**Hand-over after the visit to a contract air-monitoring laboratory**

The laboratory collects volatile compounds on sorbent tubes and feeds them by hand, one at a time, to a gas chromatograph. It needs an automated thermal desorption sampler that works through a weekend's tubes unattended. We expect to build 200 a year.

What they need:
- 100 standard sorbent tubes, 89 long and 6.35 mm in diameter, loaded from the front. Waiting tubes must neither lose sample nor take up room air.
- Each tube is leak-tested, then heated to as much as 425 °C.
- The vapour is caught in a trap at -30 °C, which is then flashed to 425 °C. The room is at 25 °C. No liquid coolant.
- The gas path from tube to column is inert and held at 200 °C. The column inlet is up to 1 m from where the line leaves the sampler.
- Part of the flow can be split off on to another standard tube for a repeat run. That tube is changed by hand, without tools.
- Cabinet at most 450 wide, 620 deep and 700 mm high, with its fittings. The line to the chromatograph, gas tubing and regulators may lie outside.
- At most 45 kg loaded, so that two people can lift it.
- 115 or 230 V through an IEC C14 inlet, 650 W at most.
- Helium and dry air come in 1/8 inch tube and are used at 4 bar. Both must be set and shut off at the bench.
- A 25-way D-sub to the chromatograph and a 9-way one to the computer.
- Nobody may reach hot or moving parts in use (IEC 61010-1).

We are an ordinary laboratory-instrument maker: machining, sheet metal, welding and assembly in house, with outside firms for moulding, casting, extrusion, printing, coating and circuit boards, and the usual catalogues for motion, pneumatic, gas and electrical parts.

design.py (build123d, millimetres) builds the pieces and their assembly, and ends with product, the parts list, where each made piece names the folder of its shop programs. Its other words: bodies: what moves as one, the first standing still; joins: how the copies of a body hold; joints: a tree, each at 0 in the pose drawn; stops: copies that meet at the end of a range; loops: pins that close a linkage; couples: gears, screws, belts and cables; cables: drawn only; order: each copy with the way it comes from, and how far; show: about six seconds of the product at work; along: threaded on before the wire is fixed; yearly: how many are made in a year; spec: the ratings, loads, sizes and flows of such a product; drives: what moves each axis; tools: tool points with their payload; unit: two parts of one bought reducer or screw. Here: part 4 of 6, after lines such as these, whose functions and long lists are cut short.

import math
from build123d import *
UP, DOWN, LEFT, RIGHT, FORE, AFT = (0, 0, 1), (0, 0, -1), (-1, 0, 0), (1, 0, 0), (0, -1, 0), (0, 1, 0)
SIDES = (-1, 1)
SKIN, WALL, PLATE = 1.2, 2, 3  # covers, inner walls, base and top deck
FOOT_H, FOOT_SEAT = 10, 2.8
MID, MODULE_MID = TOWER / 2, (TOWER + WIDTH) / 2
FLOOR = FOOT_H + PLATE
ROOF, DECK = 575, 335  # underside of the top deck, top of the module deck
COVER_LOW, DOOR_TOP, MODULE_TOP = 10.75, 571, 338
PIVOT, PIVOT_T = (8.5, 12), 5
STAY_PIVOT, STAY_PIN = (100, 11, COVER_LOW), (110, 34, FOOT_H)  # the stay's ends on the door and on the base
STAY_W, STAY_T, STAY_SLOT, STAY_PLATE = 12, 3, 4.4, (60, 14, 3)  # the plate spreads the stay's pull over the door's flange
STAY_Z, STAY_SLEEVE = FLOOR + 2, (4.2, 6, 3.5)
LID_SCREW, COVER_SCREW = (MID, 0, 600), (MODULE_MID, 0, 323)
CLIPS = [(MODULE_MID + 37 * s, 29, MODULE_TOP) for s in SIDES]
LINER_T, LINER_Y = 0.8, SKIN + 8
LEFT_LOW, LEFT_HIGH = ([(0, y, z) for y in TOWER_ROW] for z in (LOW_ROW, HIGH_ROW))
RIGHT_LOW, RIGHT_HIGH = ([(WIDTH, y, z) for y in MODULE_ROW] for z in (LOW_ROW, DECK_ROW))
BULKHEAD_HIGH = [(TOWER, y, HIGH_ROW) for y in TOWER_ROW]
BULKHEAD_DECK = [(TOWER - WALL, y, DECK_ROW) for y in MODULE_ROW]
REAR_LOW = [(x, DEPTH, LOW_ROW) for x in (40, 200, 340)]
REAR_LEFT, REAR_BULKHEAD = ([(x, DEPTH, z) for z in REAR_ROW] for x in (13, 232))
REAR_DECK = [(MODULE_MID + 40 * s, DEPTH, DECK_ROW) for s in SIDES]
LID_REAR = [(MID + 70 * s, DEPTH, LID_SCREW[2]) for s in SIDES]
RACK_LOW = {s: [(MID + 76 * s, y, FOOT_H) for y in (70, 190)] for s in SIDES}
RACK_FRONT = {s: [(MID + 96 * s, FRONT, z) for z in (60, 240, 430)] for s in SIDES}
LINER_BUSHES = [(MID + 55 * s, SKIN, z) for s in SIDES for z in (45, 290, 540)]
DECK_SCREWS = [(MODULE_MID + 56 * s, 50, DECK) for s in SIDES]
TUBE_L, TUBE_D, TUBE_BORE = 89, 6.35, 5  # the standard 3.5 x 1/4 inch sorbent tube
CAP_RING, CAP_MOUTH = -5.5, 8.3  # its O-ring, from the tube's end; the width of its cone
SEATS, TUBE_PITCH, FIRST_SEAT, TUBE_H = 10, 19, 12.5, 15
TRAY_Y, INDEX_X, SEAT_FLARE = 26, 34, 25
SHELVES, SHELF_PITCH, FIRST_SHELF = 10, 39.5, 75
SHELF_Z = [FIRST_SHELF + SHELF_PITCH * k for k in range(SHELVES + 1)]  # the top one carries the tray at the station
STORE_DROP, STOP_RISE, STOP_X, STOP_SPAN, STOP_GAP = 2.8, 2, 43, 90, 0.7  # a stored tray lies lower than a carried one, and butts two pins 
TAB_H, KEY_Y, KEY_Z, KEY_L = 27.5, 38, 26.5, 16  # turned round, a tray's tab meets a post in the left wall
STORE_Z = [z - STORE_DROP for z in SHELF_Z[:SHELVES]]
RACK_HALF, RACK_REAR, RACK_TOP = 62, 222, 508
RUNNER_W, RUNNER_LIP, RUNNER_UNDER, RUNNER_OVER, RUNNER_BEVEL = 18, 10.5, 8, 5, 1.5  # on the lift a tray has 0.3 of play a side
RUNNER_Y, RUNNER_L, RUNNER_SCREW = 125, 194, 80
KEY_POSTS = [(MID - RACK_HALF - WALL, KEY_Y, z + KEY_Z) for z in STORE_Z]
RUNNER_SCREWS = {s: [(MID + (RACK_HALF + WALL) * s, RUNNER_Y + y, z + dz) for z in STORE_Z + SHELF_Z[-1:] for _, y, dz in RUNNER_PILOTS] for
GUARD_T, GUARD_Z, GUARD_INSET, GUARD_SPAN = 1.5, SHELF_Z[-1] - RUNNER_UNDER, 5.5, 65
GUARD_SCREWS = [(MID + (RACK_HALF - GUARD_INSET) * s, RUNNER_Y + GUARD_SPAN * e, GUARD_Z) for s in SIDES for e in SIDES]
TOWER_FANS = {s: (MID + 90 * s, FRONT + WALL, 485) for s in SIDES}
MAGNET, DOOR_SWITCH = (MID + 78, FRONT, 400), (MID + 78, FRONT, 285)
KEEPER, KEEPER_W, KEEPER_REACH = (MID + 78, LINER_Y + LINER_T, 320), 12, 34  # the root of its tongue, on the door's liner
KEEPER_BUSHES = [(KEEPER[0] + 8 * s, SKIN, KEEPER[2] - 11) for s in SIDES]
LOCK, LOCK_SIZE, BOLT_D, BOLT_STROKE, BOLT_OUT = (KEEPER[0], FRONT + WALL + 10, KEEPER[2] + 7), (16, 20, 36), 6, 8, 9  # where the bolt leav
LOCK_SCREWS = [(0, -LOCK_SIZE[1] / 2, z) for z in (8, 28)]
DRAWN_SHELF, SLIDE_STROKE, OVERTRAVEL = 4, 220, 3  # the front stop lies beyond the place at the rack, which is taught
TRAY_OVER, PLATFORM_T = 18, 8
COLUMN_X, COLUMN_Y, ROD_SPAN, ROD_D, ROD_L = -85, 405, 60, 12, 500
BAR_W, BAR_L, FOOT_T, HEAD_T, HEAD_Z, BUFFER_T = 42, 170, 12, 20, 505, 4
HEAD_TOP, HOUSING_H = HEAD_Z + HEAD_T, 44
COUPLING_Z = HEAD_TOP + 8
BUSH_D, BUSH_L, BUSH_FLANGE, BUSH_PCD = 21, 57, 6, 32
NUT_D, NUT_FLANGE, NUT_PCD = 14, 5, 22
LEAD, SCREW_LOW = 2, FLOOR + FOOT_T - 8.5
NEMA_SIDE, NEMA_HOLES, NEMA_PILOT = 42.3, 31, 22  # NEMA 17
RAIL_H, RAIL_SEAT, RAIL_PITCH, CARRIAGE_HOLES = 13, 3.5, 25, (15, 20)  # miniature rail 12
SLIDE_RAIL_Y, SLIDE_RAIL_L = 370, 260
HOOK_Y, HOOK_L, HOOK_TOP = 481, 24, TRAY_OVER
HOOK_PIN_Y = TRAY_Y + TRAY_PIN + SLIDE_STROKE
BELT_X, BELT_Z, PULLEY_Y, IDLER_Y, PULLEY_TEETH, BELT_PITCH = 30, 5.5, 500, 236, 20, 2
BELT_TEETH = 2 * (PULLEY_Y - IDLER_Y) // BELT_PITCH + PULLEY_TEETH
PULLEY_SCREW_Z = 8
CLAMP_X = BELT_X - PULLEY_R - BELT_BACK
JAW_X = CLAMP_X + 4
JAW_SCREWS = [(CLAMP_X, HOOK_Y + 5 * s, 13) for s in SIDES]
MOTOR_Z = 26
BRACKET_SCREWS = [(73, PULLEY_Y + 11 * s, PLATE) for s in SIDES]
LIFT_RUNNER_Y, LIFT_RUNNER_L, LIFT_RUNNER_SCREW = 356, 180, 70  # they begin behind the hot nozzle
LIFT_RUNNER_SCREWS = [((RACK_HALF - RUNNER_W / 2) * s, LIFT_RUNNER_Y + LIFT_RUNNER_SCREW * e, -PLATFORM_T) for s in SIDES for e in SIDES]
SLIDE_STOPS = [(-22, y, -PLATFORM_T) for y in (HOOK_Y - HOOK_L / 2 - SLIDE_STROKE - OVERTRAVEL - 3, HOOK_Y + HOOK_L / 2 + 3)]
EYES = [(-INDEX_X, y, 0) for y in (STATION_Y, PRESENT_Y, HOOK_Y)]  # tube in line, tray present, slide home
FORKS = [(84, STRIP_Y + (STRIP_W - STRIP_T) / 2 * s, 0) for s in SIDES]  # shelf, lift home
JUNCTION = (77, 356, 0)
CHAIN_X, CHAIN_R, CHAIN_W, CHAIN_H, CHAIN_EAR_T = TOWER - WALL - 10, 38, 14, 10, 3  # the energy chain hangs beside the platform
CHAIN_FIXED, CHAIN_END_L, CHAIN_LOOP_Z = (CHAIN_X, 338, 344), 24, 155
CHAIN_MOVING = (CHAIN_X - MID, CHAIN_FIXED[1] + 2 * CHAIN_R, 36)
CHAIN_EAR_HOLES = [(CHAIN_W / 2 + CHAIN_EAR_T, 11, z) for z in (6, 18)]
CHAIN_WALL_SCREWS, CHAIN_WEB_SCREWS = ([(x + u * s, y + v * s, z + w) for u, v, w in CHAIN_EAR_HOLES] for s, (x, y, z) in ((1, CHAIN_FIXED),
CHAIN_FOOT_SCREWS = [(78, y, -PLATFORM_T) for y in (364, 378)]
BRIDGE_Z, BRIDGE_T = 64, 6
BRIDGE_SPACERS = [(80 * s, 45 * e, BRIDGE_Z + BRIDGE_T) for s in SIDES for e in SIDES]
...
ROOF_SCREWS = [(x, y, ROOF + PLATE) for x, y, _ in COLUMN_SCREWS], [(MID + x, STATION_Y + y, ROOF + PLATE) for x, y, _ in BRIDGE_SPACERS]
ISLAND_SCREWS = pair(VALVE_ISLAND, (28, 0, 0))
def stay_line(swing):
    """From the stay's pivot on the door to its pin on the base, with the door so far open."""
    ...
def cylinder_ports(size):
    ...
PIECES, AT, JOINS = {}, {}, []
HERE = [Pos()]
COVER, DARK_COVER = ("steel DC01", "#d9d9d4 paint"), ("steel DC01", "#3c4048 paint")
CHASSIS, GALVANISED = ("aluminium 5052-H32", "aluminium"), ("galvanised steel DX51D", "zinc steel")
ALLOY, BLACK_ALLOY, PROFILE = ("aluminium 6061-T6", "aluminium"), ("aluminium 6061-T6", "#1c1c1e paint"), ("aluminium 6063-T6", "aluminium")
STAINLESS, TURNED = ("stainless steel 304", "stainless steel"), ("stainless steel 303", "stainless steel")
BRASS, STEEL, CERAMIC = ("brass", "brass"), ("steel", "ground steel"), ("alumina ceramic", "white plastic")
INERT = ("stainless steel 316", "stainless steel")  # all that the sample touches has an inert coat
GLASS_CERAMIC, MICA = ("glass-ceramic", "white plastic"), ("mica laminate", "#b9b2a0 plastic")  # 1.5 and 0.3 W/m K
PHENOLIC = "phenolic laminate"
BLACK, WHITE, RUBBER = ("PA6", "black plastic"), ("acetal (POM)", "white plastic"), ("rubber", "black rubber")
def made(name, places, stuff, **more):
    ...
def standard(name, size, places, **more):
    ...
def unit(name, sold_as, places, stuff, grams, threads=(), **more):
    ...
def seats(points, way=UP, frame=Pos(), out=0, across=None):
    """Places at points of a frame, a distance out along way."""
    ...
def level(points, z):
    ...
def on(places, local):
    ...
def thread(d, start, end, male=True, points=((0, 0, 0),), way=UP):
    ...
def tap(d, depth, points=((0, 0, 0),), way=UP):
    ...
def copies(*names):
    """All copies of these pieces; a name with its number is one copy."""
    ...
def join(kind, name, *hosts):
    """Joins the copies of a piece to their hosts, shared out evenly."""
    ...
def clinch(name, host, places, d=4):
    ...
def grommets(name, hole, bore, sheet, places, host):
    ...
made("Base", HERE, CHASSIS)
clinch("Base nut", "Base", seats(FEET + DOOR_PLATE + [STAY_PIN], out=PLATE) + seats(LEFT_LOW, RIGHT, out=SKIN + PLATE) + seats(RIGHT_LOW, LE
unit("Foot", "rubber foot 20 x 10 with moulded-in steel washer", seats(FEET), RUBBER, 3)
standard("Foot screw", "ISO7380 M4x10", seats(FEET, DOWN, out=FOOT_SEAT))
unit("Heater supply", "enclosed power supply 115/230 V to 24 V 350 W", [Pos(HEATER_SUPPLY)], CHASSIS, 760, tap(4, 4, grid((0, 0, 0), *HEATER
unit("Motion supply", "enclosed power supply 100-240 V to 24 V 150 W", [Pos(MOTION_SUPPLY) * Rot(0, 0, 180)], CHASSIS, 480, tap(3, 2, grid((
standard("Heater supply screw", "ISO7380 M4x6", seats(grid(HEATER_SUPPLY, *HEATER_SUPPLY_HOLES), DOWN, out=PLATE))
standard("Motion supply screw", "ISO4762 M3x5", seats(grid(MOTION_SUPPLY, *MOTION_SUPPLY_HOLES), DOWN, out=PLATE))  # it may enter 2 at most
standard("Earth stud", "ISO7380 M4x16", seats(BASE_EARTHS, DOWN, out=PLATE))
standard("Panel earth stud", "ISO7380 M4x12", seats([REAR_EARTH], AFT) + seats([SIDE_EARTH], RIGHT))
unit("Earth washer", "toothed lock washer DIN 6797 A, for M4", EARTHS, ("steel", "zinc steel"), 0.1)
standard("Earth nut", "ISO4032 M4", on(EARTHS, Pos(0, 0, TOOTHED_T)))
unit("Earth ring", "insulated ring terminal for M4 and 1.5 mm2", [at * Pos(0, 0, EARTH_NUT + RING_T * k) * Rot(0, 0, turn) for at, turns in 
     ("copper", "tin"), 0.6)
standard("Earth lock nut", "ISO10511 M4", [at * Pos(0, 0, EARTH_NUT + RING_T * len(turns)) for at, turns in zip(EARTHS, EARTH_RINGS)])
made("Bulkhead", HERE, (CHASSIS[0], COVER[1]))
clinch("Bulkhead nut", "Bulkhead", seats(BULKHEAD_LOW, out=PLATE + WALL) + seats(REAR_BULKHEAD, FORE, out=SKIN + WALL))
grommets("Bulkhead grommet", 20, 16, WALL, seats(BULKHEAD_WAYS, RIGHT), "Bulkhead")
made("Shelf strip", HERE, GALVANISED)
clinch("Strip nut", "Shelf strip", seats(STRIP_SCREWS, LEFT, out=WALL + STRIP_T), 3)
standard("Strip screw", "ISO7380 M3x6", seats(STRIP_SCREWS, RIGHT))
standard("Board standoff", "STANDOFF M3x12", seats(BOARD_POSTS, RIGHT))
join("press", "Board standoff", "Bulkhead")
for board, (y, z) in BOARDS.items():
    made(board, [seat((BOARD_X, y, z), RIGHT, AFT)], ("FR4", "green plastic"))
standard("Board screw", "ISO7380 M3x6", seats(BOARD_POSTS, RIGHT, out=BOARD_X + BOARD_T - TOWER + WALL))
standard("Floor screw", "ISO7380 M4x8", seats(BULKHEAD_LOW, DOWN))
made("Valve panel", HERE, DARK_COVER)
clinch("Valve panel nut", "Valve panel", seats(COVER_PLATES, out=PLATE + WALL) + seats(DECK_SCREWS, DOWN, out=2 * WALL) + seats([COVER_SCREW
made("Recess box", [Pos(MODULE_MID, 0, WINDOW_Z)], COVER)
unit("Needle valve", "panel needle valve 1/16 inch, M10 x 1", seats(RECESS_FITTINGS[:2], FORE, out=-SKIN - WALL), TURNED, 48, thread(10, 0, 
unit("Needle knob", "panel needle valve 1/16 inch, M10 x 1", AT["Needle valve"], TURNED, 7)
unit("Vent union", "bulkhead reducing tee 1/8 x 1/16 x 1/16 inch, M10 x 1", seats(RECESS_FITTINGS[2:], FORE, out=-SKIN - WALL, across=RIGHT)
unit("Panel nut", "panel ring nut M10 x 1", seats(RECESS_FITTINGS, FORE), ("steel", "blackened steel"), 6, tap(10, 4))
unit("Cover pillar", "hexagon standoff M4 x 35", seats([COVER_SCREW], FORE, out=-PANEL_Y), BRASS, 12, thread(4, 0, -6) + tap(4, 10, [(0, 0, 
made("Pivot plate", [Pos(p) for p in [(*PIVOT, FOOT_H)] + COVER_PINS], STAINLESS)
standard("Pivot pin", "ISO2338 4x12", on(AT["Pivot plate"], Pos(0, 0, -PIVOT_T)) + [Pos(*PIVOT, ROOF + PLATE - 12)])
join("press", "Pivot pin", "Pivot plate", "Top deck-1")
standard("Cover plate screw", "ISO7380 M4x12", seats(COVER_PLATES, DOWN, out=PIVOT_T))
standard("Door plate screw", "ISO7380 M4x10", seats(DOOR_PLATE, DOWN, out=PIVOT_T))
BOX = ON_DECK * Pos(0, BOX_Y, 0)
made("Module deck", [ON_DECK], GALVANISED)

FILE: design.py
clinch("Deck nut", "Module deck", seats(level(SLIDE_SCREWS, 0) + PILLARS, DOWN, ON_DECK, WALL) + seats(BULKHEAD_DECK, RIGHT, out=2 * WALL) + seats(RIGHT_HIGH, LEFT, out=SKIN + WALL)
       + seats(REAR_DECK, FORE, out=SKIN + WALL))
grommets("Tube grommet", 8, 5, WALL, seats(DECK_GROMMETS, frame=ON_DECK), "Module deck")
grommets("Deck grommet", 12, 9, WALL, seats(DECK_WAYS, frame=ON_DECK), "Module deck")
unit("Deck plug", "two-way snap-in panel plug, keyed and latched", seats(DECK_PLUGS, frame=ON_DECK), BLACK, 2)
join("snap", "Deck plug", "Module deck")
made("Heat sink", [BOX * Pos(0, 0, -WALL)], PROFILE)
standard("Box dowel", f"ISO2338 4x{2 * DOWEL_IN}", seats(BOX_DOWELS, frame=BOX, out=-WALL - DOWEL_IN))
join("press", "Box dowel", "Heat sink")
standard("Sink screw", "ISO7380 M3x8", seats(SINK_SCREWS, frame=ON_DECK))
made("Sink cover", AT["Heat sink"], CHASSIS)
grommets("Duct grommet", DUCT_WAY, 4, SINK_COVER_T, seats(DUCT_WAYS, frame=AT["Heat sink"][0]), "Sink cover")
standard("Sink cover screw", "ISO7380 M3x6", [at for s in SIDES for at in seats(SINK_COVER_SCREWS[s], (s, 0, 0), AT["Heat sink"][0], SINK_COVER_T)])
unit("Peltier module", "two-stage Peltier module 40 x 40 x 7, 12 V 3 A, 85 K without load, 20 W pumped at most", seats(pair((0, 0, -WALL), (0, PELTIER / 2, 0)), frame=BOX), CERAMIC, 40)
made("Cold block", [BOX * Pos(0, 0, COLD_Z)], ALLOY)

made("Block clamp", [BOX * Rot(0, 0, turn) * Pos(CLAMP_SCREWS[-1][0], 0, -WALL) for turn in (0, 180)], (PHENOLIC, "#6b3f1d plastic"))
standard("Block clamp screw", "ISO4762 M3x20", seats(CLAMP_SCREWS, frame=ON_DECK, out=COLD_Z + COLD_FOOT + 5))
TRAP_HEATER = "trap heater sleeve 24 V 120 W with steatite collar, control and limit thermocouples"
unit("Trap heater", TRAP_HEATER, seats([(0, TRAP_HEATER_Y[0], TRAP_Z)], AFT, ON_DECK), ("stainless steel", "stainless steel"), 3)
unit("Heater collar", TRAP_HEATER, seats([(0, -COLD_L / 2, TRAP_Z)], AFT, BOX), ("steatite ceramic", CERAMIC[1]), 0.13)
made("Cold box", [BOX], (PHENOLIC, BLACK[1]))
standard("Guide pin", f"ISO2338 4x{GUIDE_PIN_L}", seats([GUIDE_PIN], FORE, BOX, -GUIDE_PIN_IN))
join("press", "Guide pin", "Cold box")
made("Trap guide", seats([(0, 0, TRAP_Z)], FORE, BOX, BOX_L / 2), ("PTFE", WHITE[1]))
made("Gland bush", seats([(0, 0, TRAP_Z)], AFT, BOX, BOX_L / 2), ("PTFE", WHITE[1]))
join("press", "Trap guide", "Cold box")
join("press", "Gland bush", "Cold box")
made("Cold box lid", [BOX * Pos(0, 0, BOX_H)], ("PC V0", "#55585e plastic"))
standard("Cold box washer", "ISO7089 M4", seats(BOX_SCREWS, frame=ON_DECK, out=BOX_H + BOX_LID))
standard("Cold box screw", "ISO4762 M4x65", on(AT["Cold box washer"], Pos(0, 0, 0.8)))
made("Fan bracket", [ON_DECK], GALVANISED)
clinch("Fan bracket nut", "Fan bracket", seats(grid(SINK_FAN, 50, normal="Y"), AFT, ON_DECK, WALL) + seats(FAN_BRACKET_SCREWS, DOWN, ON_DECK, 2 * WALL))
unit("Sink fan", "fan 60 x 38, 24 V 7 W, 21 L/s free, 190 Pa shut", seats([SINK_FAN], FORE, ON_DECK, across=RIGHT), BLACK, 120)
standard("Sink fan screw", "ISO4762 M4x45", seats(grid(SINK_FAN, 50, normal="Y"), FORE, ON_DECK, SINK_FAN_T))
standard("Fan bracket screw", "ISO4762 M4x6", seats(FAN_BRACKET_SCREWS, frame=ON_DECK))

# ---- Heated valve
VALVE = ON_DECK * Pos(0, VALVE_Y, 0)
VALVE_CYLINDER = VALVE * seat((0, 0, ACTUATOR_Z), DOWN, FORE) * Rot(0, 0, 180)
made("Actuator shelf", [ON_DECK], STAINLESS)
made("Valve housing", [VALVE], STAINLESS)
INSULATION = ("microporous silica felt", "#e8e4da felt")
unit("Valve jacket", "microporous insulation blanket in glass cloth, 0.03 W/m K, 1000 C", [VALVE], INSULATION, 22)
made("Valve body", [VALVE], INERT, threads=tap(8, GLAND_THREAD + 1, [(0, -VALVE_SIDE / 2, TRAP_Z)], AFT))
unit("Valve heater", "cartridge heater 6 x 30, 24 V 50 W", seats([(12, VALVE_SIDE / 2, 26)], FORE, VALVE), STAINLESS, 5)
standard("Valve heater screw", "ISO4026 M3x4", seats([(12, 0, VALVE_Z - 1)], DOWN, VALVE))
unit("Valve cut-out", "bimetal cut-out 250 C, M4 stud", seats([(-11, VALVE_SIDE / 2, 49)], AFT, VALVE), CERAMIC, 6, thread(4, 0, -5))
unit("Valve spacer", "glass-ceramic spacer 8 x 4.3 x 12", seats(VALVE_SCREWS, frame=ON_DECK, out=VALVE_TOP), GLASS_CERAMIC, 1.1)
standard("Valve screw", "ISO7380 M4x20", seats(VALVE_SCREWS, frame=ON_DECK, out=SHELF_TOP))
made("Valve stem", [VALVE], INERT)
made("Stem coupling", [VALVE * Pos(0, 0, PISTON_END)], TURNED, threads=thread(6, 2, 9))
standard("Stem pin", f"ISO2338 {STEM_PIN}x{STEM_COLLAR_D}", seats([(0, 0, STEM_PIN_Z)], RIGHT, VALVE, -STEM_COLLAR_D / 2))
join("press", "Stem pin", "Stem coupling")
# A PTFE cap on an FFKM ring, squeezed 11 %: the stiff cap bridges the ports that it crosses, runs dry, and drags about 4 N
unit("Stem seal", f"PTFE-capped FFKM piston seal {VALVE_BORE} x {STEM_ROOT} x {STEM_GROOVE}, 260 C", [VALVE * Pos(0, 0, z) for z in STEM_RINGS], ("rubber FFKM, PTFE cap", WHITE[1]), 0.07)
unit("Valve cylinder", "compact air cylinder 20 x 10", [VALVE_CYLINDER], ("aluminium", "#8e99a6 paint"), 130, tap(5, 4.5, cylinder_ports(LARGE_AIR), AFT))
unit("Valve piston", "compact air cylinder 20 x 10", [VALVE_CYLINDER * Pos(0, 0, PISTON_OUT)], STAINLESS, 25, tap(6, 10, [(0, 0, LARGE_AIR["shoulder"])], DOWN))
VALVE_POSTS = grid((0, 0, SHELF_TOP), LARGE_AIR["holes"])
unit("Cylinder spacer", "brass spacer 8 x 4.3 x 24", seats(VALVE_POSTS, frame=VALVE), BRASS, 7)
standard("Valve cylinder screw", "ISO4762 M4x75", seats(level(VALVE_POSTS, ACTUATOR_Z + LARGE_AIR["length"]), frame=VALVE))
made("Line collar", [ON_DECK * Pos(0, COLLAR_Y, SHELF_TOP)], ("PTFE", WHITE[1]))
standard("Collar screw", "ISO7380 M4x12", seats(COLLAR_SCREWS, DOWN, ON_DECK))
VALVE_MOUTHS = [seats([(0, 0, z)], way, VALVE, VALVE_SIDE / 2 + PORT_PROUD, UP)[0] for way, z in VALVE_PORTS.values()]
unit("Valve fitting", "inert-coated compression fitting 1/16 inch, M5, sealing at its tip", VALVE_MOUTHS[:-1], INERT, 5, thread(5, 0, -PORT_THREAD))
made("Fitting boot", on(VALVE_MOUTHS[:2], Pos(0, 0, HOUSING_HALF - VALVE_SIDE / 2 - PORT_PROUD)), ("silicone", "black rubber"))
join("press", "Fitting boot", "Valve fitting-1", "Valve fitting-2")
unit("Line union", "inert-coated compression swivel elbow 1/16 inch, M5, sealing at its tip", VALVE_MOUTHS[-1:], INERT, 12, thread(5, 0, -PORT_THREAD))
made("Union block", [VALVE], ALLOY)
standard("Union block screw", "ISO4762 M3x35", seats(UNION_SCREWS, AFT, VALVE, UNION_BLOCK[1]))
unit("Shelf union", "bulkhead union 1/16 inch, M10 x 1", seats([SHELF_UNION], frame=ON_DECK, out=-SHELF_T), BRASS, 20, thread(10, 0, 14))
standard("Shelf union nut", "ISO4035 M10x1", seats([SHELF_UNION], frame=ON_DECK), finish="brass")
unit("Shelf pillar", "hexagon standoff M4 x 70", seats(PILLARS, frame=ON_DECK), ("steel", "zinc steel"), 22, thread(4, 0, -6) + tap(4, 10, [(0, 0, SHELF_H)], DOWN))
standard("Shelf screw", "ISO7380 M4x10", seats(PILLARS, frame=ON_DECK, out=SHELF_TOP))
standard("Housing screw", "ISO7380 M3x8", seats(HOUSING_SCREWS, DOWN, ON_DECK, WALL))
standard("Housing nut", "ISO4032 M3", seats(HOUSING_SCREWS, frame=ON_DECK, out=HOUSING_T))

# ---- Trap, its gas assembly and the split tube
made("Trap gland", seats([(0, VALVE_Y - VALVE_SIDE / 2, TRAP_Z)], FORE, ON_DECK), ("brass C360", "brass"), threads=thread(8, -1.5, -GLAND_THREAD))
TRAP_FRONT = seats([(0, TRAP_POST_Y + POST_T / 2, TRAP_Z)], AFT, ON_DECK)
made("Trap connector", TRAP_FRONT, TURNED, threads=thread(8, -1.5, -9) + thread(10, 4, 8))
made("Trap nut", on(TRAP_FRONT, Pos(0, 0, 4)), ("brass C360", "brass"), threads=tap(10, 5.2))
standard("Trap seal", "ORING 3x1.5", on(AT["Trap gland"], Pos(0, 0, -10)) + on(TRAP_FRONT, Pos(0, 0, 9.5)), material="rubber FFKM")
unit("Quartz trap", "packed quartz cold trap 3 x 145", seats([(0, TRAP_Y[0], TRAP_Z)], AFT, ON_DECK), ("glass", "clear"), 2)
made("Trap slide", [ON_DECK], BLACK_ALLOY)
made("Trap post", [ON_DECK * Pos(0, TRAP_POST_Y, SLIDE_T)], BLACK_ALLOY, threads=tap(8, POST_T, [(0, POST_T / 2, TRAP_Z - SLIDE_T)], FORE))
standard("Trap post screw", "ISO4762 M3x16", seats(TRAP_FEET, DOWN, AT["Trap post"][0], SLIDE_T - 4))
standard("Slide screw", "ISO4762 M4x16", seats(SLIDE_SCREWS, frame=ON_DECK), finish="blackened steel")
MANIFOLD_AT = ON_DECK * Pos(MANIFOLD)
MANIFOLD_SEATS = seats([(0, y, -MANIFOLD_SIZE[2]) for y in MANIFOLD_SEAT_Y], DOWN, MANIFOLD_AT, across=AFT)
GAS_VALVES = seats(TRAP_VALVES, frame=ON_DECK)
for valve, kind, places in (("Gas valve", "in line, on an M8 x 1 stud", GAS_VALVES), ("Manifold valve", "ported M8 x 1 stud with seal", MANIFOLD_SEATS[:2])):
    unit(valve, f"solenoid valve 2/2, normally shut, 24 V 2 W, {kind}", places, BRASS, 55, thread(8, 0, -8))
    unit(f"{valve} coil", PIECES[valve]["bought"], on(places, Pos(0, 0, 18)), BLACK, 45)
made("Vent tube", [GAS_VALVES[0] * Pos(0, 0, GAS_VALVE_H) * Rot(0, 0, VENT_HEADING)], ("stainless steel 316", "stainless steel"))
VENT_END = AT["Vent tube"][0] * Pos(VENT_RADIUS, 0, VENT_RISE) * Rot(0, VENT_BEND, 0) * Pos(-VENT_RADIUS, 0, VENT_RUN)
unit("Vent tee", "compression tee 1/16 inch", [VENT_END * Rot(0, 0, 20)], BRASS, 8)
join("crimp", "Vent tube", "Gas valve-1")  # at both ends a nut swages a ferrule on to the tube
join("crimp", "Vent tee", "Vent tube")
made("Split post", [ON_DECK * Pos(SPLIT_X, SPLIT_POST_Y, 0)], ALLOY)
standard("Split post screw", "ISO7380 M4x10", seats(SPLIT_FEET, DOWN, AT["Split post"][0], WALL))
SPLIT_ENDS = seats([(SPLIT_X, SPLIT_POST_Y - POST_T / 2, TRAP_Z)], FORE, ON_DECK, STACK_L, RIGHT) + seats([(SPLIT_X, TOGGLE_Y + PLUNGER_END, TRAP_Z)], AFT, ON_DECK, across=LEFT)
made("Sprung cup", SPLIT_ENDS[:1], INERT)
unit("Disc spring", "disc spring DIN 2093 C, 16 x 8.2 x 0.4, 154 N", [SPLIT_ENDS[0] * Pos(0, 0, -DISC_SPRING["high"] * (k + k % 2)) * Rot(180 * (1 - k % 2), 0, 0) for k in range(DISCS)],
     ("spring steel 51CrV4", "blackened steel"), 0.47, flexible=True)
standard("Cup clip", f"DIN6799 {E_CLIP_D}", on(SPLIT_ENDS[:1], Pos(0, 0, -CLIP_GROOVE - E_CLIP_T) * Rot(0, 0, -90)))
made("Split cup", SPLIT_ENDS[1:], TURNED, threads=thread(8, -1.5, -CUP_TAIL))
standard("Split seal", "ORING 6x1.5", on(SPLIT_ENDS, Pos(0, 0, CUP_RING)), material="rubber FKM")
unit("Split tube", "sorbent tube 89 x 6.35", seats([(SPLIT_X, SPLIT_Y, TRAP_Z)], AFT, ON_DECK), STAINLESS, 9, prop=True)
made("Clamp block", [ON_DECK], ALLOY)
standard("Clamp block screw", "ISO7380 M4x10", seats(CLAMP_BLOCK_SCREWS, DOWN, ON_DECK, WALL))
TOGGLE = ON_DECK * Pos(SPLIT_X, TOGGLE_Y, TRAP_Z)
for part, stuff, grams in (("base", ("steel", "zinc steel"), 60), ("lever", ("steel", "zinc steel"), 12), ("link", ("steel", "zinc steel"), 5), ("plunger", STEEL, 20)):
    unit(f"Toggle {part}", "push-pull toggle clamp, 11 stroke, 400 N", [TOGGLE], stuff, grams, tap(8, 9, [(0, PLUNGER_END, 0)], FORE) if part == "plunger" else ())
unit("Toggle grip", "push-pull toggle clamp, 11 stroke, 400 N", seats([(0, 5, 11)], GRIP_WAY, TOGGLE, 4.5), ("PVC", "#d3203a plastic"), 4)
standard("Toggle screw", "ISO4762 M4x8", seats(TOGGLE_SCREWS, frame=ON_DECK))

# ---- Gas manifold and fittings
made("Gas manifold", [MANIFOLD_AT], ALLOY)
unit("Pressure transducer", "pressure transducer 0-7 bar, 5 V, M8 x 1 with seal", MANIFOLD_SEATS[2:], STAINLESS, 40, thread(8, 0, -8))
standard("Manifold screw", "ISO7380 M4x8", seats(MANIFOLD_SCREWS, frame=MANIFOLD_AT, out=WALL))
FITTING = ("compression fitting 1/16 inch, M5 with seal", TURNED, 5, thread(5, 0, -5))
unit("Deck fitting", "bored-through bulkhead fitting 1/16 inch, M5", seats(DECK_UNIONS, frame=ON_DECK), *FITTING[1:])  # the middle one is spare
standard("Deck fitting nut", "ISO4035 M5", seats(DECK_UNIONS, DOWN, ON_DECK, WALL))
unit("Cup fitting", FITTING[0], on(SPLIT_ENDS, seat((0, CUP_FLATS / 2, CUP_PORT), AFT, RIGHT)), *FITTING[1:])
unit("Manifold fitting", FITTING[0], [seats([(0, 0, GALLERY_Z)], way, MANIFOLD_AT, MANIFOLD_SIZE[1] / 2)[0] for way in (FORE, AFT)]
     + seats([(0, y, GALLERY_Z) for y in MANIFOLD_SIDE_Y], LEFT, MANIFOLD_AT, MANIFOLD_SIZE[0] / 2), *FITTING[1:])
standard("Deck screw", "ISO7380 M4x8", seats(DECK_SCREWS) + seats(BULKHEAD_DECK, LEFT))

# ---- Platform and slide
made("Platform", [LIFT], ALLOY)
made("Lift runner", [LIFT * Pos(0, LIFT_RUNNER_Y, TRAY_OVER) * Rot(0, 0, turn) * Pos(RACK_HALF, 0, 0) for turn in (0, 180)], WHITE)
standard("Lift runner screw", "ISO4762 M4x16", seats(LIFT_RUNNER_SCREWS, DOWN, LIFT))
unit("Slide rail", "miniature profile rail 12 with carriage, 260 long", seats([(0, SLIDE_RAIL_Y, 0)], UP, LIFT, across=AFT), STEEL, 170)
unit("Slide carriage", "miniature profile rail 12 with carriage, 260 long", seats([(0, HOOK_Y, 0)], UP, LIFT, across=AFT), STEEL, 34, tap(3, 3.5, grid((0, 0, RAIL_H), *CARRIAGE_HOLES), DOWN))
standard("Slide rail screw", "ISO4762 M3x10", seats(SLIDE_RAIL_SCREWS, frame=LIFT, out=RAIL_SEAT))
standard("Slide stop", "ISO2338 6x24", seats(SLIDE_STOPS, frame=LIFT))
join("press", "Slide stop", "Platform")
unit("Eye", "reflective optical sensor 5 V", seats(EYES, frame=LIFT), BLACK, 3)
unit("Fork sensor", "slotted optical sensor 5 V", seats(FORKS, frame=LIFT), BLACK, 3)
standard("Sensor screw", "ISO7380 M3x12", seats(EYE_SCREWS, frame=LIFT, out=8) + seats(FORK_SCREWS, frame=LIFT, out=7))
unit("Junction", "sensor and motor junction block, 6 keyed sockets", seats([JUNCTION], frame=LIFT), BLACK, 25)
standard("Junction screw", "ISO4762 M3x20", seats(JUNCTION_SCREWS, frame=LIFT, out=16))
made("Chain bracket", [LIFT], CHASSIS)
standard("Chain bracket screw", "ISO7380 M4x8", seats(CHAIN_FOOT_SCREWS, DOWN, LIFT, WALL))
unit("Chain end", f"end bracket with strain relief and M3 inserts, for energy chain 7 x 10, R {CHAIN_R}", [Pos(CHAIN_FIXED), LIFT * Pos(CHAIN_MOVING) * Rot(0, 0, 180)], BLACK, 4,
     tap(3, CHAIN_EAR_T, CHAIN_EAR_HOLES, LEFT))
standard("Chain end screw", "ISO4762 M3x5", seats(CHAIN_WALL_SCREWS, RIGHT, out=WALL) + seats(CHAIN_WEB_SCREWS, LEFT, LIFT, WALL))
made("Hook", [LIFT], ALLOY)
made("Hook pin", [LIFT * Pos(0, HOOK_PIN_Y, RAIL_H)], TURNED)
join("press", "Hook pin", "Hook")
standard("Hook screw", "ISO7380 M3x8", seats(HOOK_SCREWS, frame=LIFT))
PULLEY, IDLER = LIFT * Pos(BELT_X, PULLEY_Y, BELT_Z), LIFT * Pos(BELT_X, IDLER_Y, BELT_Z)
SLIDE_MOTOR = seat((LIFT * Pos(BELT_X, PULLEY_Y, MOTOR_Z)).position, DOWN, RIGHT)
made("Motor bracket", [LIFT], CHASSIS)
MOTOR_HOLES = tap(3, 4.5, grid((0, 0, 0), NEMA_HOLES), DOWN)
unit("Slide motor", "stepper motor NEMA 17 x 40, 0.42 N m, 1.5 A", [SLIDE_MOTOR], ("steel", "black paint"), 275, MOTOR_HOLES)
unit("Slide motor shaft", "stepper motor NEMA 17 x 40, 0.42 N m, 1.5 A", [SLIDE_MOTOR], STEEL, 5)
standard("Slide motor screw", "ISO7380 M3x6", seats(grid((0, 0, 0), NEMA_HOLES), frame=SLIDE_MOTOR, out=PLATE))
standard("Motor bracket screw", "ISO4762 M4x10", seats(BRACKET_SCREWS, frame=LIFT))
unit("Pulley", "timing pulley 2 mm, 20 teeth, bore 5", [PULLEY], ALLOY, 6, thread(3, 2.5, 8, False, [(0, 0, PULLEY_SCREW_Z)], RIGHT))
standard("Pulley screw", "ISO4026 M3x5", seats([(2 + 5, 0, PULLEY_SCREW_Z)], RIGHT, PULLEY))
unit("Idler hub", "toothed idler 2 mm, 20 teeth, on ball bearings", [IDLER * Pos(0, 0, -BELT_Z)], STEEL, 3)
unit("Idler wheel", "toothed idler 2 mm, 20 teeth, on ball bearings", [IDLER], ALLOY, 3)
standard("Idler screw", "ISO7380 M5x16", [IDLER * Pos(0, 0, BELT_Z)])
unit("Belt", f"timing belt 2 mm, 6 wide, endless, {BELT_TEETH} teeth", [IDLER], RUBBER, 4, flexible=True)
unit("Belt jaw", "toothed belt clamp plate for 6 mm belt", [LIFT], ALLOY, 3)
standard("Belt jaw screw", "ISO7380 M3x8", seats(JAW_SCREWS, RIGHT, LIFT, JAW_X - CLAMP_X))

# ---- Lift column
unit("Ball bush", "flanged linear ball bush 12, long", seats(moved(RODS, COLUMN_AT), frame=LIFT), STEEL, 115)
standard("Bush screw", "ISO4762 M4x8", seats(BUSH_SCREWS, DOWN, LIFT, BUSH_FLANGE - 4.2))
unit("Lead screw", "lead screw Tr10 x 2 with flanged nut, ends machined", [COLUMN], STAINLESS, 260, thread(8, HEAD_TOP - 3, COUPLING_Z - 0.6))
unit("Lead nut", "lead screw Tr10 x 2 with flanged nut, ends machined", seats([COLUMN_AT], frame=LIFT), BRASS, 38)
standard("Lead nut screw", "ISO4762 M3x12", seats(NUT_SCREWS, DOWN, LIFT, NUT_FLANGE))
made("Lift foot", [COLUMN * Pos(0, 0, FLOOR)], ALLOY)
made("Lift head", [COLUMN * Pos(0, 0, HEAD_Z)], ALLOY)
made("Buffer ring", seats(level(RODS, FLOOR + FOOT_T) + level(RODS, HEAD_Z - BUFFER_T), frame=COLUMN), ("rubber NBR", "black rubber"))
join("glue", "Buffer ring", "Lift foot", "Lift head")
unit("Guide rod", "hardened ground shaft 12 h6 x 500", seats(level(RODS, FLOOR + FOOT_T - 10), frame=COLUMN), STEEL, 444)
standard("Rod screw", "ISO4026 M4x12", seats(level(RODS, HEAD_Z + 7), RIGHT, COLUMN, ROD_D / 2 + 12))
BEARINGS = [COLUMN * Pos(0, 0, z) for z in (SCREW_LOW + 0.5, HEAD_TOP - 16, HEAD_TOP - 9)]
standard("Outer ring", "BEARING 608", BEARINGS)
standard("Inner ring", "BEARING 608", BEARINGS)
join("press", "Inner ring", "Lead screw")
standard("Lock nut", "ISO10511 M8x1", [COLUMN * Pos(0, 0, HEAD_TOP - 2)])
unit("Coupling", "clamp beam coupling 19 x 25, bores 5 and 6", [COLUMN * Pos(0, 0, COUPLING_Z)], ALLOY, 15)
JOINS += [["Coupling-1", shaft, "clamp"] for shaft in ("Lead screw-1", "Lift motor shaft-1")]
made("Motor housing", [COLUMN * Pos(0, 0, HEAD_TOP)], ALLOY)
LIFT_MOTOR = COLUMN * seat((0, 0, HEAD_TOP + HOUSING_H), DOWN, RIGHT)
unit("Lift motor", "stepper motor NEMA 17 x 48, 0.55 N m, 2 A", [LIFT_MOTOR], ("steel", "black paint"), 365, MOTOR_HOLES)
unit("Lift motor shaft", "stepper motor NEMA 17 x 48, 0.55 N m, 2 A", [LIFT_MOTOR], STEEL, 5)
standard("Lift motor screw", "ISO4762 M3x60", seats(grid((0, 0, HEAD_Z + 8), NEMA_HOLES), DOWN, COLUMN))
standard("Lift foot screw", "ISO7380 M5x12", seats(level(COLUMN_SCREWS, FOOT_H), DOWN))

# ---- Rack
for side, s in (("Left", -1), ("Right", 1)):
    made(f"{side} rack wall", HERE, CHASSIS)
    clinch(f"{side} rack nut", f"{side} rack wall", seats(RACK_LOW[s], out=PLATE + WALL) + seats(RACK_FRONT[s] + [MAGNET] * (s > 0), AFT, out=WALL))
    standard(f"{side} runner screw", "TAPPING 2.9x9.5", seats(RUNNER_SCREWS[s], (s, 0, 0)))
    standard(f"{side} fan screw", "TAPPING 4.2x9.5", seats(grid(TOWER_FANS[s], 32, normal="Y"), FORE, out=WALL))
for runner, heights in (("Rack runner", STORE_Z), ("Station runner", SHELF_Z[-1:])):
    made(runner, [Pos(MID, RUNNER_Y, z) * Rot(0, 0, turn) * Pos(RACK_HALF, 0, 0) for turn in (180, 0) for z in heights], WHITE)
standard("Stop pin", "ISO2338 4x10", [Pos(MID + STOP_X * s, RUNNER_Y + STOP_SPAN, z + STOP_RISE - 10) for s in SIDES for z in STORE_Z], finish="stainless steel")
join("press", "Stop pin", "Rack runner")
standard("Key post", f"STANDOFF M3x{KEY_L}", seats(KEY_POSTS, RIGHT))
join("press", "Key post", "Left rack wall")
made("Rack guard", HERE, CHASSIS)
clinch("Guard nut", "Rack guard", seats(GUARD_SCREWS, DOWN, out=GUARD_T), 3)
standard("Guard screw", "ISO7380 M3x16", seats(GUARD_SCREWS, out=RUNNER_UNDER + RUNNER_OVER))
unit("Tower fan", "fan 40 x 10, 24 V 1 W", seats(TOWER_FANS.values(), AFT, across=RIGHT), BLACK, 15)
unit("Door magnet", "neodymium pot magnet 12 x 14, M4 stud, 45 N", seats([MAGNET], FORE), ("steel", "zinc steel"), 11, thread(4, 0, -6))  # about 25 N on the painted liner
unit("Door switch", "two-pole plunger interlock switch with service override, 5 travel, 24 V 5 A, M10 x 1", seats([DOOR_SWITCH], FORE, out=-WALL, across=RIGHT), BLACK, 14, thread(10, 0, 10))
standard("Door switch nut", "ISO4035 M10x1", seats([DOOR_SWITCH], FORE))
DOOR_LOCK = f"solenoid bolt, shut by its spring, 24 V 5 W, stroke {BOLT_STROKE}, with release knob"
unit("Door lock", DOOR_LOCK, [Pos(LOCK)], ("steel", "zinc steel"), 45, tap(3, 5, LOCK_SCREWS, AFT))
unit("Door bolt", DOOR_LOCK, [Pos(LOCK)], STEEL, 14)
standard("Lock screw", "ISO7380 M3x6", seats(LOCK_SCREWS, FORE, Pos(LOCK), WALL))
standard("Rack screw", "ISO7380 M4x8", seats(RACK_LOW[-1] + RACK_LOW[1], DOWN) + seats(RACK_FRONT[1], FORE, out=WALL))

# ---- Station
made("Station plate", [STATION], ALLOY)
BOTH = [HOT, COLD]
unit("Nozzle rail", "miniature profile rail 12 with carriage, 60 long", on(BOTH, seat((NOZZLE_RAIL_X, 0, BRIDGE_Z), DOWN, RIGHT)), STEEL, 39)
unit("Nozzle carriage", "miniature profile rail 12 with carriage, 60 long", on(BOTH, seat((PAD_X, 0, BRIDGE_Z), DOWN, RIGHT)), STEEL, 34, PIECES["Slide carriage"]["threads"])

standard("Nozzle rail screw", "ISO4762 M3x8", on(BOTH, seats(NOZZLE_RAIL_SCREWS, DOWN, out=RAIL_SEAT)))
made("Cylinder foot", BOTH, ALLOY)
standard("Cylinder foot screw", "ISO4762 M4x12", on(BOTH, seats(PULL_SCREWS)))
PULLS = on(BOTH, seat((PULL_X, PULL_Y, PULL_Z), RIGHT, UP))
OVEN_CYLINDER = STATION * seat((0, 0, BRIDGE_Z + BRIDGE_T), DOWN, RIGHT)
CYLINDER_FRONT = grid((0, 0, 0), SMALL_AIR["holes"])
unit("Station cylinder", "compact air cylinder 16 x 25", PULLS + [OVEN_CYLINDER], ALLOY, 97, tap(4, 8, CYLINDER_FRONT, DOWN) + tap(5, 4.5, cylinder_ports(SMALL_AIR), AFT))
unit("Station piston", "compact air cylinder 16 x 25", on(PULLS, Pos(0, 0, SMALL_AIR["stroke"])) + [OVEN_CYLINDER], STAINLESS, 20, tap(4, 10, [(0, 0, SMALL_AIR["shoulder"])], DOWN))
standard("Nozzle cylinder screw", "ISO4762 M4x10", on(PULLS, seats(CYLINDER_FRONT, out=PULL_FOOT_T - 4.2)))
standard("Oven cylinder screw", "ISO7380 M4x12", seats(CYLINDER_FRONT, frame=OVEN_CYLINDER, out=BRIDGE_T))
CYLINDERS = [(at, SMALL_AIR) for at in AT["Station cylinder"]] + [(VALVE_CYLINDER, LARGE_AIR)]
unit("Air elbow", "push-in elbow M5 for 4 mm tube, with throttle", [e for at, size in CYLINDERS for e in seats(cylinder_ports(size), FORE, at, across=RIGHT)], BLACK, 5, thread(5, 0, -4))
unit("Reed switch", "reed switch for T-groove, 24 V", [at * Pos(x, size["side"] / 2, z) for at, size in CYLINDERS for x, z in size["reeds"]], BLACK, 1, tap(3, 4.5, [(0, 0, 6)], FORE))
standard("Reed switch screw", "ISO4026 M3x4", on(AT["Reed switch"], seat((0, -0.55, 6), AFT)))
made("Nozzle holder", BOTH, ALLOY)
standard("Holder screw", "ISO4762 M3x8", on(BOTH, seats(PAD_SCREWS, DOWN)))
standard("Pull screw", "ISO4762 M4x16", on(BOTH, seat((ARM_X + ARM_T, PULL_Y, PULL_Z), RIGHT)))
unit("Nozzle bush", "mica laminate shoulder bush 12 x 16 x 5", on(BOTH, seat((ARM_X, 0, 0), LEFT)), MICA, 1)
unit("Nozzle washer", "mica laminate washer 12 x 20 x 2", on(BOTH, seat((ARM_X + ARM_T, 0, 0), RIGHT)), MICA, 0.6)
SOCKET_FLOORS = on(BOTH, seat((SOCKET_FLOOR, 0, 0), RIGHT))
made("Nozzle socket", SOCKET_FLOORS, ("copper", "nickel"), threads=thread(SOCKET_SLEEVE, NOZZLE_SHOULDER - SOCKET_THREAD, NOZZLE_SHOULDER))
made("Nozzle", SOCKET_FLOORS, INERT, threads=thread(8, NOZZLE_SHOULDER, NOZZLE_L))
join("press", "Nozzle", "Nozzle socket")
standard("Nozzle seal", f"ORING {NIPPLE_ROOT}x1.5", on(AT["Nozzle"], Pos(0, 0, -0.75)), material="rubber FFKM")
standard("Nozzle nut", "ISO4035 M12x1", seats([(HOT_BLOCK_X, 0, 0)], RIGHT, COLD))
made("Nozzle heater block", [HOT * Pos(HOT_BLOCK_X, 0, 0)], ALLOY, threads=tap(SOCKET_SLEEVE, HOT_BLOCK_T, way=RIGHT))
unit("Nozzle heater", "cartridge heater 6 x 20, 24 V 40 W", seats([(HOT_BLOCK_T / 2, -10, HOT_HEATER_Z)], AFT, AT["Nozzle heater block"][0]), STAINLESS, 4)
standard("Nozzle heater screw", "ISO4026 M3x5", seats([(HOT_BLOCK_T / 2, 0, HOT_HEATER_Z + 3 + 5)], frame=AT["Nozzle heater block"][0]))
unit("Nozzle cut-out", PIECES["Valve cut-out"]["bought"], seats([HOT_CUT_OUT], AFT, AT["Nozzle heater block"][0]), CERAMIC, 6, thread(4, 0, -5))
TAIL_X = SOCKET_FLOOR + NOZZLE_L + TAIL_WASHER - TAIL_SOCKET
unit("Nozzle elbow", "inert-coated compression swivel elbow 1/16 inch, M8 x 1 female",
     [seat((at * Pos(TAIL_X, 0, 0)).position, way, outlet) for at, way, outlet in zip(BOTH, (RIGHT, LEFT), (DOWN, AFT))], INERT, 10, tap(8, TAIL_SOCKET))
unit("Elbow washer", "gold-plated sealing washer 2.5 x 6.8 x 1", on(AT["Nozzle"], Pos(0, 0, NOZZLE_L)), ("copper, annealed", "gold"), 0.3)
made("Oven block", [STATION * Pos(0, 0, OVEN_Z)], STAINLESS)
unit("Oven heater", "cartridge heater 6.5 x 50, 24 V 100 W", seats([(OVEN_L / 2, 0, OVEN_Z + OVEN_HEATER_Z)], LEFT, STATION), STAINLESS, 10)
standard("Oven heater screw", "ISO4026 M3x8", seats([(OVEN_KEY_X, 0, OVEN_Z + OVEN_HEATER_Z + 3.25 + 8)], frame=STATION), finish="stainless steel")
unit("Oven spacer", "glass-ceramic spacer 7 x 3.3 x 6", seats(OVEN_SCREWS, frame=STATION, out=OVEN_Z + OVEN_H), GLASS_CERAMIC, 0.5)
unit("Oven jacket", "microporous insulation blanket, 0.03 W/m K, 1000 C", AT["Oven block"], INSULATION, 5)
made("Oven shield", [STATION * Pos(0, 0, SHIELD_Z)], STAINLESS)
HANGER_T = CARRIER_Z - OVEN_FLOAT - SHIELD_Z
unit("Shield spacer", "glass-ceramic shoulder spacer 8 x 3.3 x 4, neck 5 x 3.5", seats(OVEN_SCREWS, DOWN, STATION, -SHIELD_Z - HANGER_T), GLASS_CERAMIC, 0.5)
made("Oven carrier", [STATION * Pos(0, 0, CARRIER_Z)], ALLOY)
unit("Hanger washer", "large washer ISO 7093, M3, stainless", seats(OVEN_SCREWS, frame=STATION, out=CARRIER_Z + CARRIER_SEAT), STAINLESS, 0.35)
unit("Oven washer", "disc spring DIN 2093, 8 x 3.2 x 0.5, stainless", on(AT["Hanger washer"], Pos(0, 0, HANGER_WASHER[2])), ("stainless spring steel 301", "stainless steel"), 0.17, flexible=True)
standard("Oven screw", "ISO7380 M3x20", on(AT["Oven washer"], Pos(0, 0, OVEN_WASHER["high"])))
standard("Oven rod", "ISO2338 6x50", seats([OVEN_ROD], frame=STATION, out=CARRIER_Z))
join("press", "Oven rod", "Oven carrier")
unit("Oven bush", "flanged plain bush 6 x 8 x 6, flange 12, sintered bronze", seats([OVEN_ROD], frame=STATION, out=BRIDGE_Z + BRIDGE_T), ("sintered bronze", "brass"), 1.5)
join("press", "Oven bush", "Station plate")
PROBES = (seats(OVEN_PROBES[:1], RIGHT, AT["Oven block"][0], 1 - PROBE_L) + seats([HOT_PROBE], FORE, AT["Nozzle heater block"][0], -4) + seats([VALVE_PROBE], AFT, VALVE, 1 - PROBE_L)
          + seats(OVEN_PROBES[1:], RIGHT, AT["Oven block"][0], 1 - PROBE_L))
unit("Thermocouple", "thermocouple probe type K, 1.5 x 15, set in high-temperature ceramic cement", PROBES, STAINLESS, 0.3)
join("glue", "Thermocouple", "Oven block", "Nozzle heater block", "Valve body", "Oven block")
standard("Oven stud", "ISO7380 M4x20", seats([(0, 0, CARRIER_Z)], DOWN, STATION))
made("Station fan bracket", [STATION], CHASSIS)
unit("Station fan", PIECES["Tower fan"]["bought"], seats([STATION_FAN], FORE, STATION, across=RIGHT), BLACK, 15)
standard("Station fan screw", "TAPPING 4.2x9.5", seats(grid(STATION_FAN, 32, normal="Y"), AFT, STATION, WALL))
standard("Station bracket screw", "ISO7380 M3x8", seats(STATION_FAN_SCREWS, DOWN, STATION, WALL))

# ---- Top deck and panels
made("Top deck", HERE, CHASSIS)
clinch("Top deck nut", "Top deck", seats(LEFT_HIGH, RIGHT, out=SKIN + PLATE) + seats(BULKHEAD_HIGH, LEFT, out=WALL + PLATE) + seats([LID_SCREW], AFT, out=SKIN + PLATE)
       + seats(LID_REAR, FORE, out=SKIN + PLATE) + seats(ISLAND_SCREWS, DOWN, out=PLATE))
grommets("Roof grommet", 20, 16, PLATE, seats(ROOF_WAYS), "Top deck")
unit("Valve island", "valve island, four spring-return 5/2 solenoid valves, 24 V 1 W each, one with a 2 bar regulator", [Pos(VALVE_ISLAND)], ALLOY, 260)
standard("Island screw", "ISO7380 M4x10", seats(ISLAND_SCREWS, out=4))
unit("Station spacer", "aluminium spacer 10 x 5.3 x 18.5", seats(BRIDGE_SPACERS, frame=STATION), ALLOY, 3)
standard("Station screw", "ISO4762 M5x30", seats(ROOF_SCREWS[1]))
unit("Head spacer", "aluminium spacer 10 x 5.3 x 50", seats(level(COLUMN_SCREWS, HEAD_TOP)), ALLOY, 8)
standard("Head screw", "ISO4762 M5x65", seats(ROOF_SCREWS[0]))
made("Left panel", HERE, COVER)
clinch("Left panel nut", "Left panel", seats(REAR_LEFT, FORE, out=2 * SKIN))
made("Right panel", HERE, COVER)
made("Rear panel", HERE, COVER)
standard("Panel screw", "ISO7380 M4x8", seats(LEFT_LOW + LEFT_HIGH, LEFT) + seats(RACK_FRONT[-1], FORE, out=SKIN) + seats(RIGHT_LOW + RIGHT_HIGH + BULKHEAD_HIGH, RIGHT))
standard("Rear screw", "ISO7380 M4x8", seats(REAR_LOW + REAR_LEFT + REAR_BULKHEAD + REAR_DECK, AFT))
unit("Mains inlet", "IEC C14 inlet with two-pole switch and fuse, 250 V 10 A", seats([INLET], AFT, across=LEFT), BLACK, 30)
standard("Inlet screw", "ISO7380 M3x8", seats(pair(INLET, (20, 0, 0)), AFT, out=3))
standard("Inlet nut", "ISO4032 M3", seats(pair(INLET, (20, 0, 0)), FORE, out=SKIN))
for port, at, span, ways in (("Serial port", SERIAL_PORT, 25, 9), ("Chromatograph port", GC_PORT, 47, 25)):
    unit(port, f"D-sub socket, {ways} way", seats([at], AFT, out=-SKIN, across=LEFT), ("steel", "zinc steel"), 8, tap(3, 5, pair((0, 0, 0), (span / 2, 0, 0)), DOWN))
standard("Port screw", "ISO4762 M3x6", seats(pair(SERIAL_PORT, (12.5, 0, 0)) + pair(GC_PORT, (23.5, 0, 0)), AFT))
unit("Air inlet", "bulkhead reducing tee 1/8 inch x 4 mm x 1/16 inch, M10 x 1", seats(GAS_INLETS[:1], AFT, out=-SKIN, across=DOWN), BRASS, 23, thread(10, 0, 14))
unit("Gas inlet", "bulkhead reducing union 1/8 x 1/16 inch, M10 x 1", seats(GAS_INLETS[1:], AFT, out=-SKIN), BRASS, 20, thread(10, 0, 14))
standard("Gas inlet nut", "ISO4035 M10x1", seats(GAS_INLETS, AFT), finish="brass")

WAITING = [k for k in range(SHELVES) if k != DRAWN_SHELF]
TRAYS = [Pos(MID, TRAY_Y + SLIDE_STROKE, SHELF_Z[DRAWN_SHELF])] + [Pos(MID, TRAY_Y, STORE_Z[k]) for k in WAITING]
TUBES = seats([(0, y, TUBE_H) for y in SEAT_Y], RIGHT)
made("Tray", TRAYS, STAINLESS)
unit("Sorbent tube", "sorbent tube 89 x 6.35", on(on(TRAYS[:1], TUBES), Pos(0, 0, -TUBE_L / 2)), STAINLESS, 9)
made("Tube cap", on(on(TRAYS[:1], TUBES), [Rot(turn, 0, 0) * Pos(0, 0, TUBE_L / 2) for turn in (0, 180)]), INERT)
made("Cap insert", AT["Tube cap"], INERT)
join("press", "Cap insert", "Tube cap")
standard("Cap seal", "ORING 6x1.5", on(AT["Tube cap"], Pos(0, 0, CAP_RING)), material="rubber FKM")
join("press", "Cap seal", "Sorbent tube")

unit("Waiting sample", "capped sorbent tube", on(TRAYS[1:], TUBES), STAINLESS, 38, prop=True)
SAMPLE = [f"Sorbent tube-{SEATS}"] + [f"{name}-{k}" for name in ("Tube cap", "Cap insert", "Cap seal") for k in (2 * SEATS - 1, 2 * SEATS)]
JOINS += [[cap, "Tray-1", "rests"] for cap in copies("Tube cap") if cap not in SAMPLE]
join("rests", "Waiting sample", *copies("Tray")[1:])
for tray, shelf in zip(copies("Tray")[1:], WAITING):
    JOINS += [[tray, f"Rack runner-{shelf + k + 1}", "rests"] for k in (0, SHELVES)]

# ---- Door and covers
made("Door", HERE, COVER)
made("Door liner", HERE, DARK_COVER)
unit("Weld bush", "weld bush M4, 8 x 8", seats(LINER_BUSHES + KEEPER_BUSHES, AFT), STEEL, 2, tap(4, 8))
join("weld", "Weld bush", "Door")
standard("Liner screw", "ISO7380 M4x6", seats(LINER_BUSHES, AFT, out=LINER_Y + LINER_T - SKIN))
made("Lock keeper", [Pos(KEEPER)], STAINLESS)
standard("Keeper screw", "ISO7380 M4x8", seats(KEEPER_BUSHES, AFT, out=KEEPER[1] + WALL - SKIN))
unit("Door bush", "flanged plain bush 4 x 5.5 x 4, flange 9.5, plastic", [seat((*PIVOT, COVER_LOW), DOWN), seat((*PIVOT, DOOR_TOP))], BLACK, 0.1)
join("press", "Door bush", "Door")
unit("Door spacer", "nylon spacer 9 x 4.2 x 3", [Pos(*PIVOT, ROOF - 3)], BLACK, 0.2)
made("Stay plate", seats([STAY_PIVOT], out=SKIN), COVER)
join("weld", "Stay plate", "Door")
unit("Stay sleeve", "steel spacer 6 x 4.2 x 3.5", seats([STAY_PIVOT], out=SKIN + STAY_PLATE[2]), STEEL, 0.4)
made("Door stay", seats(level([STAY_PIVOT], STAY_Z), across=stay_line(0)), (WHITE[0], BLACK[1]))
standard("Stay washer", "ISO7089 M4", on(AT["Stay sleeve"], Pos(0, 0, STAY_SLEEVE[2])))
standard("Stay screw", "ISO7380 M4x8", on(AT["Stay washer"], Pos(0, 0, 0.8)))
standard("Stay pin", "ISO7380 M4x16", seats([STAY_PIN], DOWN))
made("Module front", HERE, COVER)
made("Cover clip", [Pos(p) for p in CLIPS], STAINLESS)
standard("Clip screw", "ISO7380 M3x6", seats(CLIPS, out=1))
standard("Clip nut", "ISO4032 M3", seats(CLIPS, DOWN, out=SKIN))
made("Lid", HERE, COVER)
standard("Lid screw", "ISO7380 M4x8", seats(LID_REAR, AFT))
unit("Thumb screw", "slotted panel screw M4 x 8", seats([LID_SCREW, COVER_SCREW], FORE), STAINLESS, 4, thread(4, 0, -8))

# ---- Transfer line
unit("Transfer line", "heated transfer line 24 V 80 W with thermocouple and 280 C thermal fuse, foam sleeve", HERE, ("silicone foam", "#e9e0cf rubber"), 450, flexible=True)
join("press", "Transfer line", "Line collar")
made("Line stem", seats(LINE_PATH[-1:], LINE_END_WAY), TURNED, threads=thread(4, STEM_REACH + 1.2, STEM_REACH + 5))
join("glue", "Line stem", "Transfer line")  # with silicone adhesive
made("Line disc", on(AT["Line stem"], Pos(0, 0, STEM_REACH)), STAINLESS)
standard("Disc nut", "ISO4035 M4", on(AT["Line disc"], Pos(0, 0, DISC_T)), finish="stainless steel")

# ---- Regulator panel
FACE = GAS * GAS_FACE
made("Regulator bracket", [GAS], STAINLESS)
DIALS = seats(GAUGES, frame=FACE)
unit("Gauge", "panel pressure gauge 40, 0-7 bar", DIALS, ("steel", "chrome"), 60, thread(GAUGE_D, 0, -12))
unit("Gauge dial", "panel pressure gauge 40, 0-7 bar", DIALS, ("aluminium", "white paint"), 2)
unit("Gauge pointer", "panel pressure gauge 40, 0-7 bar", on(DIALS, Rot(0, 0, -45)), ("aluminium", "black paint"), 0.2)
join("press", "Gauge dial", "Gauge")
join("press", "Gauge pointer", "Gauge")
unit("Gauge ring", "lock ring M40 x 1", seats(GAUGES, DOWN, FACE, WALL), ("steel", "zinc steel"), 12, tap(GAUGE_D, 5))
for valve, points, sold_as, stuff, grams, neck, reach in (("Carrier regulator", [CARRIER_REGULATOR], "carrier gas regulator 0-4 bar", ALLOY, (110, 4), 12, 10),
                                                           ("Purge regulator", [PURGE_REGULATOR], "air regulator 0-7 bar", ALLOY, (120, 15), 28, 10),
                                                           ("Toggle valve", TOGGLES, "quarter-turn shut-off valve 1/8 inch", BRASS, (60, 2.5), 10, 12)):
    unit(valve, sold_as, on(seats(points, frame=FACE, out=-WALL), Rot(0, 0, TAP_TURN * (points is TOGGLES))), stuff, grams[0], thread(neck, 0, reach))
    unit(f"{valve.split()[0]} spindle", sold_as, AT[valve], BRASS, grams[1])
unit("Carrier nut", "panel nut M12 x 1", seats([CARRIER_REGULATOR], frame=FACE), ("brass", "chrome"), 6, tap(12, 7))
unit("Purge nut", "panel ring nut M28 x 1.5", seats([PURGE_REGULATOR], frame=FACE), ("acetal (POM)", "#b9b9b6 plastic"), 5, tap(28, 7))
unit("Toggle valve nut", "panel nut M10 x 1", seats(TOGGLES, frame=FACE), BRASS, 8, tap(10, 7))
unit("Carrier knob", "regulator knob 20", seats([CARRIER_REGULATOR], frame=FACE, out=9), BLACK, 8)
unit("Purge knob", "regulator knob 30", seats([PURGE_REGULATOR], frame=FACE, out=9), BLACK, 18)
unit("Valve lever", "toggle valve lever", [at * Rot(0, 0, turn) for at, turn in zip(seats(TOGGLES, frame=FACE, out=11), (0, -12))], BLACK, 3)
for grip, valve in (("Carrier knob", "Carrier"), ("Purge knob", "Purge"), ("Valve lever", "Toggle")):
    join("press", grip, f"{valve} spindle")  # on splines


# ======================================================================== order of assembly

# Set screws, the screws of the moving parts and the piston rods' threads are fitted with thread-locking compound; those in heated parts with anti-seize paste instead.


def put(way, travel, *names, **more):
    return [{"put": [copy for name in names for copy in ([name] if name[0] == "@" else copies(name))], "from": list(way), "travel": travel, **more}]


def along(path, *names, **more):
    return [{"put": [copy for name in names for copy in ([name] if name[0] == "@" else copies(name))], "path": [list(leg) for leg in path], **more}]


def where(copy):
    name, number = copy.rsplit("-", 1)
    return AT[name][int(number) - 1]


def axis_of(copy):
    return tuple(round(c, 6) + 0 for c in Plane(where(copy)).z_dir)


def fit(*names, travel=25, sign=1):
    """Each piece goes in along its own axis, one step for each direction."""
    steps = []
    for name in names:
        for way in dict.fromkeys(map(axis_of, copies(name))):
            steps += put([sign * c for c in way], travel, *[copy for copy in copies(name) if axis_of(copy) == way])
    return steps


def first(*names):
    return [{"put": copies(*names)}]


def sprung(*names):
    """O-rings and the belt are opened into their places."""
    return [{"put": copies(*names), "in_place": "opened"}]


def group(name, *steps):
    return [{"group": name, "steps": sum(steps, [])}]


def some(name, numbers):
    return [f"{name}-{k}" for k in numbers]


def nozzle_steps(k):
    one, half = lambda name: f"{name}-{k}", lambda name: copies(name)[(k - 1) * len(AT[name]) // 2:k * len(AT[name]) // 2]
    out, side = (RIGHT, AFT) if k == 1 else (LEFT, FORE)
    tail = (group("heater block", first("Nozzle heater block"), put(FORE, 25, "Nozzle heater"), fit("Nozzle heater screw", "Thermocouple-2", "Nozzle cut-out")) + put(out, 20, "@heater block")) if k == 1 else fit("Nozzle nut")
    return (put(DOWN, 20, one("Nozzle rail"), one("Nozzle carriage")) + put(DOWN, 20, *half("Nozzle rail screw"), aside={one("Nozzle carriage"): [-9 * c for c in out]})
            + group(f"pull {k}", first(one("Station cylinder"), one("Station piston")), put(out, 45, one("Cylinder foot")), fit(*half("Nozzle cylinder screw")), cylinder_steps(k))
            + put(DOWN, 50, f"@pull {k}") + fit(*half("Cylinder foot screw"))
            + put(DOWN, 40, one("Nozzle holder")) + fit(*half("Holder screw"), one("Pull screw"), one("Nozzle bush"))
            + group(f"nozzle {k}", first(one("Nozzle socket")), put(out, 35, one("Nozzle")), sprung(one("Nozzle seal"))) + put([-c for c in out], 40, f"@nozzle {k}")
            + fit(one("Nozzle washer")) + tail + fit(one("Elbow washer"), one("Nozzle elbow")))


def cylinder_steps(k):
    both = 2 * k - 1, 2 * k
    return fit(*some("Air elbow", both)) + fit(*some("Reed switch", both), travel=65, sign=-1) + fit(*some("Reed switch screw", both))
